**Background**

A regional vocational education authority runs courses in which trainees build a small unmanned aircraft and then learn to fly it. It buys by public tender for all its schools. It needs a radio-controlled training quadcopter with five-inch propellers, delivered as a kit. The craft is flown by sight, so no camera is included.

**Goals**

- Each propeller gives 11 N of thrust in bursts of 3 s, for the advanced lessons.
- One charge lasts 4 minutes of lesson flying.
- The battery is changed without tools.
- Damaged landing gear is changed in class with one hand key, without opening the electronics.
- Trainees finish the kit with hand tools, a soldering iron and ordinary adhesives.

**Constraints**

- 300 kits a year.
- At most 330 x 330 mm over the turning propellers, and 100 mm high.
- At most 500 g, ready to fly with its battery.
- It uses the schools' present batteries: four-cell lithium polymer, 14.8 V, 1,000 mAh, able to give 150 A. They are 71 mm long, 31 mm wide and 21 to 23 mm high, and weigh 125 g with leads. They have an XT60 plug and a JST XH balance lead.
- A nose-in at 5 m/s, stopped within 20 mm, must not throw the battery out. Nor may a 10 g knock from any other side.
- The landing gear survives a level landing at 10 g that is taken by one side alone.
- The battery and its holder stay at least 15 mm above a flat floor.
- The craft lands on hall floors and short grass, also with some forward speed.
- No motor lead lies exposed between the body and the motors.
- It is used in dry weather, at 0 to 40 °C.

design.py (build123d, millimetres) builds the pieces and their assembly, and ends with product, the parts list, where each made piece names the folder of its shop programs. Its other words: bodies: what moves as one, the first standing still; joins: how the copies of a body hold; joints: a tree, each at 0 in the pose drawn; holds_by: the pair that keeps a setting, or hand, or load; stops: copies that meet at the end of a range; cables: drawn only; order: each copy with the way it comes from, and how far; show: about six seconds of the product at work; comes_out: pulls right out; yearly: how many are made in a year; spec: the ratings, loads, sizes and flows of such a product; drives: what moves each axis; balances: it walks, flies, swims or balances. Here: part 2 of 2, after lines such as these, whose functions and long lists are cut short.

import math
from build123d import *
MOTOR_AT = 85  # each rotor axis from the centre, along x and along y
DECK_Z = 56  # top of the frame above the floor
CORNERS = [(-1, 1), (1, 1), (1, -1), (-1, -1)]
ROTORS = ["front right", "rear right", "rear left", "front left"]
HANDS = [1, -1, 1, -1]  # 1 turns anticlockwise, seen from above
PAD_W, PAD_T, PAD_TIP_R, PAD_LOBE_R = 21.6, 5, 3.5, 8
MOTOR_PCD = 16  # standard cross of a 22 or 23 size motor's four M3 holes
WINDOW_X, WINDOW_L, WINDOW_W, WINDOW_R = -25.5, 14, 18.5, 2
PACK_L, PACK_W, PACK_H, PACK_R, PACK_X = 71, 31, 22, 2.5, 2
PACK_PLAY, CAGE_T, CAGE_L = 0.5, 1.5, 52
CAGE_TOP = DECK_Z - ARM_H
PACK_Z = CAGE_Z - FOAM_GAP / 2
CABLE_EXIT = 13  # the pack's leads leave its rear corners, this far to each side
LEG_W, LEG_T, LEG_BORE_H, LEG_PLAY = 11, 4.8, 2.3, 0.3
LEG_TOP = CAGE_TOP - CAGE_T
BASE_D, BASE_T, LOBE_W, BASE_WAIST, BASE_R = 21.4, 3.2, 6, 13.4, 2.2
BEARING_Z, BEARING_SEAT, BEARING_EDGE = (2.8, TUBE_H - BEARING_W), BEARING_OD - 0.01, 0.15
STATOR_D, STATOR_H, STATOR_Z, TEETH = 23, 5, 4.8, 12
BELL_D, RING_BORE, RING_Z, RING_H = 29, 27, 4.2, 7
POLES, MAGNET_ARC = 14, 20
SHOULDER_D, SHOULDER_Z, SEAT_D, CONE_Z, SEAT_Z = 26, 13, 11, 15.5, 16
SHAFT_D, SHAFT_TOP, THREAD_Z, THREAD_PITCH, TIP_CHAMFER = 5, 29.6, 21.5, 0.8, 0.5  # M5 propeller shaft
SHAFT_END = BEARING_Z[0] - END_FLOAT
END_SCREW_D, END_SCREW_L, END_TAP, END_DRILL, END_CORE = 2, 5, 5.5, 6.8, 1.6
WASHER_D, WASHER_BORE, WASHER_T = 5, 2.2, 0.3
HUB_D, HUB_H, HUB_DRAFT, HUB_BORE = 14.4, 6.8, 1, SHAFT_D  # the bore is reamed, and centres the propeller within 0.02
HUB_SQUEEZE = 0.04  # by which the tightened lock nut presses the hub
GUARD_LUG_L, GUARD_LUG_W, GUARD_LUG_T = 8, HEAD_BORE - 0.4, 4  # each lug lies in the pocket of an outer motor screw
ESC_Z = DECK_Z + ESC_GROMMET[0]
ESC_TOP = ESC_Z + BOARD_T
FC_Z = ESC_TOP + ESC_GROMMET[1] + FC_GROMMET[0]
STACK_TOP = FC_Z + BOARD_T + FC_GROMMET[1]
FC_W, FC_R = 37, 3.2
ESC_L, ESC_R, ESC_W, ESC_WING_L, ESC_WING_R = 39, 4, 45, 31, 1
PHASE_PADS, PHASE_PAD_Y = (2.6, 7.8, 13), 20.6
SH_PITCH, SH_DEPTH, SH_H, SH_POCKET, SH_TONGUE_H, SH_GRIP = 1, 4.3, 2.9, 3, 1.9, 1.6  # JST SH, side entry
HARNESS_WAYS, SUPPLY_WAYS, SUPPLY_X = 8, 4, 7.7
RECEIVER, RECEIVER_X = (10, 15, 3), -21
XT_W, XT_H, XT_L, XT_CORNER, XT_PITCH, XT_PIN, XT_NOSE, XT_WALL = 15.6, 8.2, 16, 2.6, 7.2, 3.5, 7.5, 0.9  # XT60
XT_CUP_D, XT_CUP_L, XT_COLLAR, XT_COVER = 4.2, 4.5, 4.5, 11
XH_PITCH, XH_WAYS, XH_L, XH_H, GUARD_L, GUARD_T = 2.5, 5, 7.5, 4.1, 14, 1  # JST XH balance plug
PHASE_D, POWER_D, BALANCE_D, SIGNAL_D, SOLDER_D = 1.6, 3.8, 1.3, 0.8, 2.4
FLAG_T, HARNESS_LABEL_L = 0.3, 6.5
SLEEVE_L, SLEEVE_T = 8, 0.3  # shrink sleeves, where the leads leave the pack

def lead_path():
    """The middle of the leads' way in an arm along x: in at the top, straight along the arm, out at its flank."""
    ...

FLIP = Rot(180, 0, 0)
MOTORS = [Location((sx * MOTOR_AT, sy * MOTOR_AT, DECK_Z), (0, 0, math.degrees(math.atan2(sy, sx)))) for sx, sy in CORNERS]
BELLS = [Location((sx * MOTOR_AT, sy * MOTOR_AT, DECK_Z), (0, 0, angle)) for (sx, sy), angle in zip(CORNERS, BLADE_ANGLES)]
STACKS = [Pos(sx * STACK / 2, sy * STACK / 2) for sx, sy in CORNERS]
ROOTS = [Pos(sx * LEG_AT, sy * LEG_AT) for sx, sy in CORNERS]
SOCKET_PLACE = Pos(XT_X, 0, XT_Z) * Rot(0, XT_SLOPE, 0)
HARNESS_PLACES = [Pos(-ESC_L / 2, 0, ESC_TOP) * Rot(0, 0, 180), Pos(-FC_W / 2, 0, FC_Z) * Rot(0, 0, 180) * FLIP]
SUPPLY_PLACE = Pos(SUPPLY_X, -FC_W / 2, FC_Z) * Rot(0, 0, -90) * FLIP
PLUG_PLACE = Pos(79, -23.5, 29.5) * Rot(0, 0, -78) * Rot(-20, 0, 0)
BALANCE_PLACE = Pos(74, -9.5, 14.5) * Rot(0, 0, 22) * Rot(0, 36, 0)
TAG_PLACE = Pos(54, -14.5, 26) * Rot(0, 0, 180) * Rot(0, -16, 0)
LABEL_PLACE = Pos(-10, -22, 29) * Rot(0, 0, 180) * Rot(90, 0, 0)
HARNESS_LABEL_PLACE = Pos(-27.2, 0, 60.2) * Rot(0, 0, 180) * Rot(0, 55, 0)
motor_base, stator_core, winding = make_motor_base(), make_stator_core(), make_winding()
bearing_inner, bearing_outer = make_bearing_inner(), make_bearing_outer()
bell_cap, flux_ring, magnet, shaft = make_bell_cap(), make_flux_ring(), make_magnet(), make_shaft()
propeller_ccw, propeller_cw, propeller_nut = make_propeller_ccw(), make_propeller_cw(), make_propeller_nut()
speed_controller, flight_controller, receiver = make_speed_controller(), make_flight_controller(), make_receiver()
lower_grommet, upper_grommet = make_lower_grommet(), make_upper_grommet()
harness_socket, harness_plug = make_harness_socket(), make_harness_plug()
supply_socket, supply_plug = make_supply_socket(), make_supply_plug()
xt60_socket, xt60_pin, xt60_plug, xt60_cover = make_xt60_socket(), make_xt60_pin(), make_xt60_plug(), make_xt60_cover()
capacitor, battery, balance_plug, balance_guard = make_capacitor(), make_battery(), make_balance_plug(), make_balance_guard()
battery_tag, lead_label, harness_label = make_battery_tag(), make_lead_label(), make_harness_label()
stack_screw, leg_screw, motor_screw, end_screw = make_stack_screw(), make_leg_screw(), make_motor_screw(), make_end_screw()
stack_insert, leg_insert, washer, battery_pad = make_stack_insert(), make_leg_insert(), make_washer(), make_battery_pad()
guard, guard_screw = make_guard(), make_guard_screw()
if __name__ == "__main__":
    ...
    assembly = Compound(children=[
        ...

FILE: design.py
        *[place * Pos(0, 0, LEG_TOP - LEG_T + LEG_BORE_H) * FLIP * leg_screw for place in ROOTS],  # Leg screw
        *[place * motor_base for place in MOTORS],  # Motor base
        *[place * Pos(0, 0, STATOR_Z) * stator_core for place in MOTORS],  # Stator core
        *[place * Pos(0, 0, STATOR_Z + STATOR_H / 2) * winding for place in MOTORS],  # Stator winding
        *[place * Pos(0, 0, z) * bearing_outer for place in MOTORS for z in BEARING_Z],  # Bearing outer ring
        *[place * Pos(0, 0, z) * bearing_inner for place in MOTORS for z in BEARING_Z],  # Bearing inner ring
        *[place * Rot(0, 0, 45 + 90 * k) * Pos(MOTOR_PCD / 2, 0, -PAD_T) * FLIP * motor_screw for place in MOTORS for k in (1, 2)],  # Motor screw
        *[place * guard for place in MOTORS],  # Guard
        *[place * Rot(0, 0, 45 + 90 * k) * Pos(MOTOR_PCD / 2, 0, -PAD_T - GUARD_LUG_T) * FLIP * guard_screw for place in MOTORS for k in (0, 3)],  # Guard screw
        *[place * shaft for place in BELLS],  # Motor shaft
        *[place * bell_cap for place in BELLS],  # Bell cap
        *[place * Pos(0, 0, RING_Z) * flux_ring for place in BELLS],  # Flux ring
        *[place * Rot(0, 0, k * 360 / POLES) * Pos(0, 0, STATOR_Z) * magnet for place in BELLS for k in range(POLES)],  # Magnet
        *[place * Pos(0, 0, SHAFT_END) * FLIP * washer for place in BELLS],  # Shaft washer
        *[place * Pos(0, 0, SHAFT_END - WASHER_T) * FLIP * end_screw for place in BELLS],  # Shaft screw
        *[place * Pos(0, 0, SEAT_Z) * propeller_ccw for place in BELLS[0::2]],  # Propeller CCW
        *[place * Pos(0, 0, SEAT_Z) * propeller_cw for place in BELLS[1::2]],  # Propeller CW
        *[place * Pos(0, 0, SEAT_Z + HUB_H - HUB_SQUEEZE) * propeller_nut for place in BELLS],  # Propeller nut
        Location((0, 0, ESC_Z)) * speed_controller,  # Speed controller-1
        Location((0, 0, FC_Z)) * flight_controller,  # Flight controller-1
        *[place * Pos(0, 0, ESC_Z) * lower_grommet for place in STACKS],  # Lower grommet
        *[place * Pos(0, 0, FC_Z) * upper_grommet for place in STACKS],  # Upper grommet
        *[place * Pos(0, 0, STACK_TOP) * stack_screw for place in STACKS],  # Stack screw
        *[place * harness_socket for place in HARNESS_PLACES],  # Harness socket
        *[place * harness_plug for place in HARNESS_PLACES],  # Harness plug
        SUPPLY_PLACE * supply_socket,  # Supply socket-1
        SUPPLY_PLACE * supply_plug,  # Supply plug-1
        SOCKET_PLACE * xt60_socket,  # XT60 socket-1
        *[SOCKET_PLACE * Pos(0, side * XT_PITCH / 2, 0) * xt60_pin for side in (1, -1)],  # XT60 pin
        Location((0, 0, ESC_TOP)) * capacitor,  # Capacitor-1
        Location((RECEIVER_X, 0, CAGE_TOP)) * receiver,  # Receiver-1
        Location((PACK_X, 0, PACK_Z)) * battery,  # Battery-1
        PLUG_PLACE * xt60_plug,  # XT60 plug-1
        PLUG_PLACE * xt60_cover,  # XT60 cover-1
        BALANCE_PLACE * balance_plug,  # Balance plug-1
        BALANCE_PLACE * balance_guard,  # Balance guard-1
        TAG_PLACE * battery_tag,  # Battery tag-1
        LABEL_PLACE * lead_label,  # Lead label-1
        HARNESS_LABEL_PLACE * harness_label,  # Harness label-1
    ])


RED, BLACK, WHITE, BLUE, BROWN = (f"{colour} rubber" for colour in ("#d5281e", "#161616", "#eeeeee", "#5a6cb0", "#7a3520"))


PHASE_LOOPS = [  # places and directions of each lead's loop beside the deck
    [((2.7, 22.3, 47.5), (-1, 0.4, 0.9)), ((2.3, 23.8, 60.3), (0.3, -1, 0.9))],
    [((2.7, 23.5, 51.4), (-0.3, 0.4, 1)), ((6.8, 24, 60.4), (0.8, -1, 0.7))],
    [((4.7, 23, 53.7), (-0.2, 0.5, 1)), ((11.3, 24.4, 60.8), (1, -0.7, 0.3))]]


def copies(name, count, first=1):
    return [f"{name}-{k}" for k in range(first, first + count)]


def cable(d, finish, points, body="frame"):
    """A lead through (point, direction) pairs."""
    return {"d": d, "finish": finish,
            "through": [[body, [round(v, 2) for v in at], [round(v, 3) for v in Vector(way).normalized()]] for at, way in points]}


def on(place, at, way):
    """A point and a direction of a placed part."""
    origin = (place * Pos(*at)).position
    return tuple(origin), tuple((place * Pos(*at) * Pos(*way)).position - origin)


def phase_lead(corner, phase):
    """From the winding, through the arm in a bundle of three, and round the speed controller's edge to its pad."""
    pad, top = PHASE_PADS[phase], ESC_TOP + SOLDER_D / 2
    along, bundle = Pos(0, 0, DECK_Z) * Rot(0, 0, 45), Vector(0, 0, -0.6 * PHASE_D).rotate(Axis.X, 120 * phase - 60)
    runs = lead_path().order_edges()
    points, way = [], Vector(-1, 0, 0)
    for run, t in [(runs[0], 0), (runs[1], 0), (runs[2], 0), (runs[3], 0), (runs[4], 0), (runs[4], 0.45)]:
        turn = way.cross(run % t)
        offset = bundle.rotate(Axis((0, 0, 0), turn), way.get_angle(run % t)) if turn.length > 0.01 else bundle
        points.append(on(along, tuple(run @ t + offset), tuple(run % t)))
    points += [*PHASE_LOOPS[phase], ((pad, PHASE_PAD_Y + 0.5, top), (0, -1, 0)), ((pad, PHASE_PAD_Y - 0.5, top), (0, -1, 0))]
    mirrored = lambda v: (corner[0] * v[0], corner[1] * v[1], v[2])
    return cable(PHASE_D, BLACK, [(mirrored(at), mirrored(way)) for at, way in points])


def soldered_end(corner, phase):
    """The bare end of a phase lead, in its bead of solder."""
    x, z = corner[0] * PHASE_PADS[phase], ESC_TOP + SOLDER_D / 2
    return cable(SOLDER_D, "tin", [((x, corner[1] * (PHASE_PAD_Y + end), z), (0, -corner[1], 0)) for end in (1.2, -1.2)])


def harness_wire(k, colour):
    """From the flight controller's plug, in a loop through the nose window, to the speed controller's."""
    y = ((HARNESS_WAYS - 1) / 2 - k) * SH_PITCH
    return cable(SIGNAL_D, colour, [
        ((-FC_W / 2 - SH_GRIP, y, FC_Z - SH_H / 2), (-1, 0, 0)),
        *[on(HARNESS_LABEL_PLACE, (end * HARNESS_LABEL_L / 2, -y, 0), (1, 0, 0)) for end in (-1, 1)],
        ((WINDOW_X - 4.3, y, DECK_Z - 2), (0, 0, -1)), ((WINDOW_X - 1.6, y, DECK_Z - 4.7), (1, 0, 0)),
        ((WINDOW_X + 1.1, y, DECK_Z - 2), (0, 0, 1)), ((WINDOW_X + 1.5, y, DECK_Z + 2), (0.1, 0, 1)),
        ((-ESC_L / 2 - SH_GRIP, y, ESC_TOP + SH_H / 2), (1, 0, 0))])


def supply_wire(k, colour):
    """One of the receiver's four wires, which run in under the nose and along the left side of the cage to their plug."""
    spot = lambda twist: Vector(0.75 * SIGNAL_D, 0).rotate(Axis.Z, (270, 0, 180, 90)[k] + twist)
    pin = (k - (SUPPLY_WAYS - 1) / 2) * SH_PITCH
    line = [((3, -27.5, 63.5), (-1, -1, -1)), ((-1.5, -30.5, 55), (-0.2, 0, -1)), ((0.5, -29, 44), (0.4, 0.4, -1)), ((3.5, -23.5, 34), (0, 0.5, -1)),
            *[on(LABEL_PLACE, (end, 0, 0), (1, 0, 0)) for end in (-8, 8)],
            ((-27, -21.5, 31.5), (-1, 0, 0.5)), ((-34, -20.5, 39), (0, 0.2, 1)), ((-31, -12, 42.5), (0.1, 1, 0))]
    points, across = [on(SUPPLY_PLACE, (SH_GRIP, pin, SH_H / 2), (1, 0, 0))], Vector(0, 0, 1)
    for n, (at, way) in enumerate(line):
        section = Plane(at, x_dir=across.project_to_plane(Plane(at, z_dir=way)), z_dir=way)
        points.append((tuple(section.from_local_coords(spot(20 * n))), way))
        across = section.x_dir
    return cable(SIGNAL_D, colour, points + [((RECEIVER_X - RECEIVER[0] / 2, pin - 5, CAGE_TOP + RECEIVER[2] / 2), (1, 0, 0))])


def power_points(side):
    """From the pack's right rear corner to its plug. Side 1 is the outer lead and plus, and ends on the plug's square side."""
    out = side * POWER_D / 2
    return [((PACK_X + PACK_L / 2 + 3, CABLE_EXIT, PACK_Z - out), (1, 0.35 + 0.35 * side, 0)),
            ((PACK_X + PACK_L / 2 + 3 + SLEEVE_L, 14.4 + 1.3 * out, PACK_Z - 0.7 * out), (1, 0, 0.05)), ((66 + out, 7 + out, PACK_Z), (1, -1, 0.05)),
            *[on(PLUG_PLACE, (x, side * (POWER_D / 2 + 0.1), 0), (1, 0, 0)) for x in (-XT_COVER, -1)]]


def power_lead(side, colour):
    """12 AWG"""
    return cable(POWER_D, colour, power_points(side), "pack")


def power_sleeve(side, colour):
    return cable(POWER_D + 2 * SLEEVE_T, colour, power_points(side)[:2], "pack")


def balance_wire(k, colour):
    """Three wires lie on two as far as the tag, and fan out from there into the plug."""
    across = k - (XH_WAYS - 1) / 2
    dy, dz = 0.52 * BALANCE_D * across, 0.45 * BALANCE_D * (-1) ** k
    return cable(BALANCE_D, colour, [
        ((PACK_X + PACK_L / 2 + 3, dy - CABLE_EXIT, PACK_Z + dz), (1, -0.1, -0.1)),
        on(TAG_PLACE, (4.5, -dy, dz), (-1, 0, 0)), on(TAG_PLACE, (-4.5, -dy, dz), (-1, 0, 0)),
        on(BALANCE_PLACE, (2 - GUARD_L, 0.8 * BALANCE_D * across, 0.7 * dz), (1, 0.05 * across, 0)),
        on(BALANCE_PLACE, (0, 2.2 * across, 0), (1, 0, 0))], "pack")


def propeller(k):
    return f"Propeller {'CCW' if HANDS[k] > 0 else 'CW'}-{k // 2 + 1}"


def rotor_copies(k):
    n = k + 1
    return [f"Motor shaft-{n}", f"Bell cap-{n}", f"Flux ring-{n}", *copies("Magnet", POLES, k * POLES + 1), f"Shaft washer-{n}",
            f"Shaft screw-{n}", *copies("Bearing inner ring", 2, 2 * k + 1), propeller(k), f"Propeller nut-{n}"]


def motor_joins(k):
    n = k + 1
    return [[f"Stator core-{n}", f"Motor base-{n}", "glue"], [f"Bell cap-{n}", f"Motor shaft-{n}", "press"],
            [f"Flux ring-{n}", f"Bell cap-{n}", "glue"],
            *[[ring, f"Motor base-{n}", "press"] for ring in copies("Bearing outer ring", 2, 2 * k + 1)],
            *[[pole, f"Flux ring-{n}", "glue"] for pole in copies("Magnet", POLES, k * POLES + 1)]]


def put(names, way, travel):
    return {"put": names if isinstance(names, list) else [names], "from": list(way), "travel": travel}


ABOVE, BELOW = (0, 0, 1), (0, 0, -1)


def motor_steps(k):
    """The magnets go into the cap's comb from two marked lots, north and south inward in turn. Before it is fitted, each bell is spun
    on a balancer and trimmed to G6.3 (0.035 g mm) with a dab of epoxy putty inside the spigot, which isn't drawn"""
    n, lower, upper = k + 1, 2 * k + 1, 2 * k + 2
    return {"group": f"motor {n}", "steps": [
        {"put": [f"Motor base-{n}"]},
        put([f"Bearing outer ring-{lower}", f"Bearing inner ring-{lower}"], BELOW, 10),
        put([f"Bearing outer ring-{upper}", f"Bearing inner ring-{upper}"], ABOVE, 10),
        put([f"Stator core-{n}", f"Stator winding-{n}"], ABOVE, 15),
        {"group": f"bell {n}", "steps": [
            {"put": [f"Bell cap-{n}"]}, put(f"Motor shaft-{n}", BELOW, 25), put(f"Flux ring-{n}", BELOW, 15),
            put(copies("Magnet", POLES, k * POLES + 1), BELOW, 10)]},
        put(f"@bell {n}", ABOVE, 20), put(f"Shaft washer-{n}", BELOW, 8), put(f"Shaft screw-{n}", BELOW, 12)]}


BATTERY = "lithium polymer pack 4S 14.8 V 1000 mAh 150C, with XT60 and JST XH leads"
STATOR = "wound stator 2305 for a brushless outrunner motor, 12 teeth, 2450 KV, 16.8 V 32 A"
XT60 = "XT60 male connector, 60 A continuous, 180 A in bursts"
MOTOR_RPM, THRUST = 28000, 11
PACK = ["Battery-1", "XT60 plug-1", "XT60 cover-1", "Balance plug-1", "Balance guard-1", "Battery tag-1"]

product = {
    "name": "Five-inch training quadcopter with skids",
    "yearly": 300,
    "pieces": {
        "Frame": {"folder": "frame", "material": "ASA", "finish": "#2b2b2d plastic"},
        "Battery cage": {"folder": "cage", "material": "PETG", "finish": "#2b2b2d plastic"},
        "Leg": {"folder": "leg", "material": "PA12", "finish": "#2b2b2d plastic"},
        "Mirrored leg": {"folder": "leg_mirrored", "material": "PA12", "finish": "#2b2b2d plastic"},
        "Guard": {"folder": "guard", "material": "PA12", "finish": "#2b2b2d plastic"},
        "Skid": {"folder": "skid", "material": "aluminium 6061-T6", "finish": "black anodised"},
        "Propeller CCW": {"folder": "propeller_ccw", "material": "PC", "finish": "#ff9a14 translucent plastic"},
        "Propeller CW": {"folder": "propeller_cw", "material": "PC", "finish": "#ff9a14 translucent plastic"},
        "Motor base": {"folder": "motor_base", "material": "aluminium 7075-T6", "finish": "black anodised", "threads": [
            {"male": False, "d": 3, "pitch": 0.5, "from": [sx * MOTOR_PCD / 8 ** 0.5, sy * MOTOR_PCD / 8 ** 0.5, 0],
             "to": [sx * MOTOR_PCD / 8 ** 0.5, sy * MOTOR_PCD / 8 ** 0.5, BASE_T]} for sx, sy in CORNERS]},
        "Bell cap": {"folder": "bell_cap", "material": "aluminium 7075-T6", "finish": "black anodised"},
        "Flux ring": {"folder": "flux_ring", "material": "mild steel S235", "finish": "blackened steel"},
        "Motor shaft": {"folder": "motor_shaft", "material": "stainless steel 420", "finish": "stainless steel", "threads": [
            {"male": True, "d": SHAFT_D, "pitch": THREAD_PITCH, "from": [0, 0, SHAFT_TOP], "to": [0, 0, THREAD_Z]},
            {"male": False, "d": END_SCREW_D, "pitch": 0.4, "from": [0, 0, SHAFT_END], "to": [0, 0, SHAFT_END + END_TAP]}]},
        "Speed controller": {"folder": "speed_controller", "material": "FR4", "finish": "black plastic"},
        "Flight controller": {"folder": "flight_controller", "material": "FR4", "finish": "black plastic"},
        "Battery pad": {"bought": "self-adhesive microcellular polyurethane foam strip 38 x 8 with a bevelled edge, 30 kPa at 25 %, cut 20 long",
                        "material": "foam", "finish": "black rubber", "grams": 1.3},
        "Stator core": {"bought": STATOR, "material": "electrical steel M270-35A", "finish": "#4d6b3c paint", "grams": 6.2},
        "Stator winding": {"bought": STATOR, "material": "copper", "finish": "copper", "grams": 4.8},
        "Magnet": {"bought": "neodymium arc magnet N52SH 5 x 4.4 x 1.8, nickel plated", "material": "neodymium", "finish": "nickel", "grams": 0.29},
        "Bearing outer ring": {"bought": "BEARING 684"},
        "Bearing inner ring": {"bought": "BEARING 684"},
        "Shaft washer": {"bought": "ISO7089 M2", "finish": "brass"},
        "Shaft screw": {"bought": "ISO4762 M2x5"},
        "Motor screw": {"bought": "ISO7380 M3x8", "finish": "blackened steel"},
        "Guard screw": {"bought": "ISO7380 M3x12", "finish": "blackened steel"},
        "Propeller nut": {"bought": "ISO7040 M5", "finish": "zinc steel"},
        "Stack screw": {"bought": "ISO4762 M3x20", "finish": "stainless steel"},
        "Leg screw": {"bought": "ISO4762 M3x8", "finish": "stainless steel"},
        "Stack insert": {"bought": "INSERT M3x4"},
        "Leg insert": {"bought": "INSERT M3x5.7"},
        "Lower grommet": {"bought": "silicone soft-mount grommet M3 x 6.1", "material": "silicone", "finish": "#6a2c9c rubber", "grams": 0.12},
        "Upper grommet": {"bought": "silicone soft-mount grommet M3 x 9.3", "material": "silicone", "finish": "#c8201e rubber", "grams": 0.24},
        "Harness socket": {"bought": "JST SH socket SM08B-SRSS, 8 ways, 1 A", "material": "PA6", "finish": "white plastic", "grams": 0.15},
        "Harness plug": {"bought": "JST SH plug SHR-08V, 8 ways, 1 A", "material": "PA6", "finish": "white plastic", "grams": 0.1},
        "Supply socket": {"bought": "JST SH socket SM04B-SRSS, 4 ways, 1 A", "material": "PA6", "finish": "white plastic", "grams": 0.09},
        "Supply plug": {"bought": "JST SH plug SHR-04V, 4 ways, 1 A", "material": "PA6", "finish": "white plastic", "grams": 0.06},
        "XT60 socket": {"bought": XT60, "material": "PA6", "finish": "#f2b90f plastic", "grams": 1.3},
        "XT60 pin": {"bought": XT60, "material": "brass C360", "finish": "tin", "grams": 1.2},
        "Capacitor": {"bought": "low-ESR electrolytic capacitor 680 uF 35 V, 12.5 x 20", "material": "aluminium", "finish": "black plastic", "grams": 4},
        "Receiver": {"bought": "2.4 GHz radio receiver module 5 V 0.5 W, sleeved", "material": "FR4", "finish": "#47603f plastic", "grams": 1},
        "Battery": {"bought": BATTERY, "material": "lithium polymer", "finish": "white plastic", "grams": 118},
        "XT60 plug": {"bought": BATTERY, "material": "PA6", "finish": "#f2b90f plastic", "grams": 3.5},
        "XT60 cover": {"bought": BATTERY, "material": "PA6", "finish": "#47484b plastic", "grams": 0.8},
        "Balance plug": {"bought": BATTERY, "material": "PA6", "finish": "white plastic", "grams": 0.5},
        "Balance guard": {"bought": BATTERY, "material": "PP", "finish": "#e9e6e6 plastic", "grams": 0.9},
        "Battery tag": {"bought": BATTERY, "material": "PET", "finish": "#b5733c plastic", "grams": 0.1},
        "Lead label": {"bought": "wrap-round cable label 16 x 9", "material": "PET", "finish": "white plastic", "grams": 0.05},
        "Harness label": {"bought": "wrap-round cable label 6.5 x 13", "material": "PET", "finish": "white plastic", "grams": 0.04},
    },
    "bodies": {"frame": [], "pack": PACK, **{f"{name} rotor": rotor_copies(k) for k, name in enumerate(ROTORS)}},
    "joins": [
        *[join for k in range(4) for join in motor_joins(k)],
        # The knurled inserts are melted in. The shaft screws go in with anaerobic thread locker.
        # The motor, guard, stack and leg screws take a locker made for plastics (Loctite 425), which leaves the frame uncracked
        *[[name, "Frame-1", "press"] for name in copies("Stack insert", 4) + copies("Leg insert", 4)],
        *[[f"Skid-{n}", f"{leg}-{n}", "glue"] for n in (1, 2) for leg in ("Leg", "Mirrored leg")],
        ["Harness socket-1", "Speed controller-1", "solder"], ["Harness socket-2", "Flight controller-1", "solder"],
        ["Supply socket-1", "Flight controller-1", "solder"],
        # The plugs are held by their sprung contacts and pull out by hand
        ["Supply plug-1", "Supply socket-1", "press"],
        ["Harness plug-1", "Harness socket-1", "press"], ["Harness plug-2", "Harness socket-2", "press"],
        ["XT60 pin-1", "Speed controller-1", "solder"], ["XT60 pin-2", "Speed controller-1", "solder"],
        ["XT60 socket-1", "Frame-1", "glue"], ["Capacitor-1", "Speed controller-1", "solder"], ["Battery pad-1", "Frame-1", "glue"],
        ["Receiver-1", "Battery cage-1", "glue"]],  # by double-sided tape
    "joints": [
        *[{"name": name, "type": "hinge", "on": "frame", "moves": f"{name} rotor",
           "at": [sx * MOTOR_AT, sy * MOTOR_AT, DECK_Z + BEARING_Z[1]], "axis": [0, 0, hand]}
          for name, (sx, sy), hand in zip(ROTORS, CORNERS, HANDS)],
        # The pack is pushed home against the stop, where the craft balances and a nose-in throws it, and is drawn out to the rear
        {"name": "pack", "type": "slide", "on": "frame", "moves": "pack", "at": [PACK_X, 0, PACK_Z], "axis": [1, 0, 0],
         "range": [0, (PACK_L + CAGE_L) / 2], "comes_out": True, "holds_by": ["Battery pad-1", "Battery-1"]}],
    "stops": [{"joint": "pack", "at": 0, "between": ["Battery-1", "Frame-1"]}],
    # Direct drive: 2450 rpm a volt is 3.9 mN m an ampere, so 20 A gives 0.07 N m and 32 A gives 0.12.
    "drives": [{"joint": name, "by": [f"Stator core-{k + 1}", f"Flux ring-{k + 1}"], "rated": 0.07, "peak": 0.12,
                "speed": 6 * MOTOR_RPM, "brake": False} for k, name in enumerate(ROTORS)],
    "balances": True,
    # Rails
    #   14.8 V, 128 A   pack (150 A) > 12 AWG pair > XT60 (60 A, 180 A in bursts) > speed controller; 6 A in hover.
    #                   The flight controller reads the shunts and limits the throttles: the four motors together draw up to 128 A
    #                   for 3 s, and then 60 A at most. A suppressor diode and twelve ceramics take the spikes of braking.
    #                   Arming and bursts need a board below 70 C; from there to 80 C the 60 A fall evenly to 12 A.
    #                   For the first power-up and after repairs, the kit's lead with a 10 A fuse goes between pack and craft.
    #                   The XT60 is the main switch, and is open on the ground. As on all such craft this rail has no fuse and the
    #                   pack no protection board: the flight controller watches its volts, and the charger the cells.
    #   10 V, 0.1 A     regulator on the speed controller, for its four gate drivers; they take 30 mA
    #   3.3 V, 2 A      converter on the speed controller, for its four processors and the current amplifier
    #   14.8 V, 1 A     speed controller > 1 A fuse > harness > flight controller
    #   5 V, 2 A        converter on the flight controller (or its USB socket) > four-way SH plug > receiver
    #   3.3 V, 0.6 A    regulator on the flight controller, for its processor, gyroscope, barometer, overlay chip and log memory
    # Loads and inputs
    #   Motors 1 to 4   each a DRV8300 and six 80 A transistors, by three 20 AWG leads inside its arm; 20 A, 32 A in bursts.
    #                   The rotor's angle is read from its back-EMF, so there is no encoder, and the bridge does the braking.
    #   Throttles       flight controller > four brown wires of the harness
    #   Current, speed  two shunts and the telemetry line, which also gives the board's temperature > blue and white wire of the harness
    #   Radio           receiver > the other two wires of its plug > serial port 2. Disarming, or loss of the link, cuts all four drives.
    #   Cells           five balance wires > JST XH plug, for the charger; tucked under the power leads in flight
    "cables": [
        *[part(corner, phase) for part in (phase_lead, soldered_end) for corner in CORNERS for phase in range(3)],
        *[harness_wire(k, colour) for k, colour in enumerate([BROWN] * 4 + [BLUE, WHITE, BLACK, RED])],
        *[supply_wire(k, colour) for k, colour in enumerate([BLACK, RED, BLACK, RED])],
        power_lead(1, RED), power_lead(-1, BLACK), power_sleeve(1, "#dc5a52 rubber"), power_sleeve(-1, "#3c3c3e rubber"),
        *[balance_wire(k, colour) for k, colour in enumerate([BLACK] * 3 + [RED, BLACK])]],

    # Each motor's three leads are taped to a nylon draw cord and pulled through its arm before it is screwed down; they are soldered
    # once the speed controller lies in place. The motor and guard screws take 0.15 N m, which puts 15 MPa on the solid pads and lugs.
    # The XT60 socket is glued into its bed first; the board's slots drop over its cups, and are soldered where they lie.
    # The receiver comes with its lead, which is laid along the cage and plugged in last.
    "order": [
        {"put": ["Frame-1"]}, put(copies("Stack insert", 4), ABOVE, 8), put(copies("Leg insert", 4), BELOW, 8),
        *[motor_steps(k) for k in range(4)], *[put(f"@motor {n}", ABOVE, 15) for n in range(1, 5)],
        put(copies("Guard", 4), BELOW, 40), put(copies("Motor screw", 8) + copies("Guard screw", 8), BELOW, 18),
        put(["XT60 socket-1", *copies("XT60 pin", 2)], on(SOCKET_PLACE, (0, 0, 0), ABOVE)[1], 15),
        {"group": "speed controller", "steps": [
            {"put": ["Speed controller-1"]}, put("Harness socket-1", ABOVE, 8), put("Capacitor-1", ABOVE, 15),
            put(copies("Lower grommet", 4), ABOVE, 10)]},
        put("@speed controller", ABOVE, 25),
        {"group": "flight controller", "steps": [
            {"put": ["Flight controller-1"]}, put(["Harness socket-2", "Supply socket-1"], BELOW, 8),
            put(copies("Upper grommet", 4), BELOW, 12)]},
        put("@flight controller", ABOVE, 15), put(copies("Stack screw", 4), ABOVE, 25),
        put(copies("Harness plug", 2), (-1, 0, 0), 8),
        put("Harness label-1", ABOVE, 20),  # both labels are wrapped round their leads
        put("Battery pad-1", BELOW, 15),
        {"group": "cage", "steps": [{"put": ["Battery cage-1"]}, put("Receiver-1", ABOVE, 10)]},
        put("@cage", BELOW, 20), put(copies("Leg", 2) + copies("Mirrored leg", 2), BELOW, 35),
        put(copies("Leg screw", 4), BELOW, 14), put(copies("Skid", 2), (-1, 0, 0), 130),
        put("Supply plug-1", (0, -1, 0), 8), put("Lead label-1", (0, -1, 0), 10),
        put([propeller(k) for k in range(4)], ABOVE, 20), put(copies("Propeller nut", 4), ABOVE, 12),
        put(PACK, (1, 0, 0), 70)],
    "show": [
        {"move": dict(zip(ROTORS, turns)), "seconds": 1.5, "steady": True}
        for turns in ((720, 720, 720, 720), (1440, 2160, 2160, 1440), (2880, 2880, 3600, 2160), (3600, 3600, 5040, 3600))],
    "spec": {"grams": 486, "volts": 14.8,
             "loads": [{"on": name, "newtons": THRUST, "way": list(ABOVE)} for name in copies("Motor base", 4)]
             + [{"on": "Battery-1", "newtons": 78, "way": [-1, 0, 0]}]},  # a nose-in at 5 m/s that is stopped in 20 mm
}
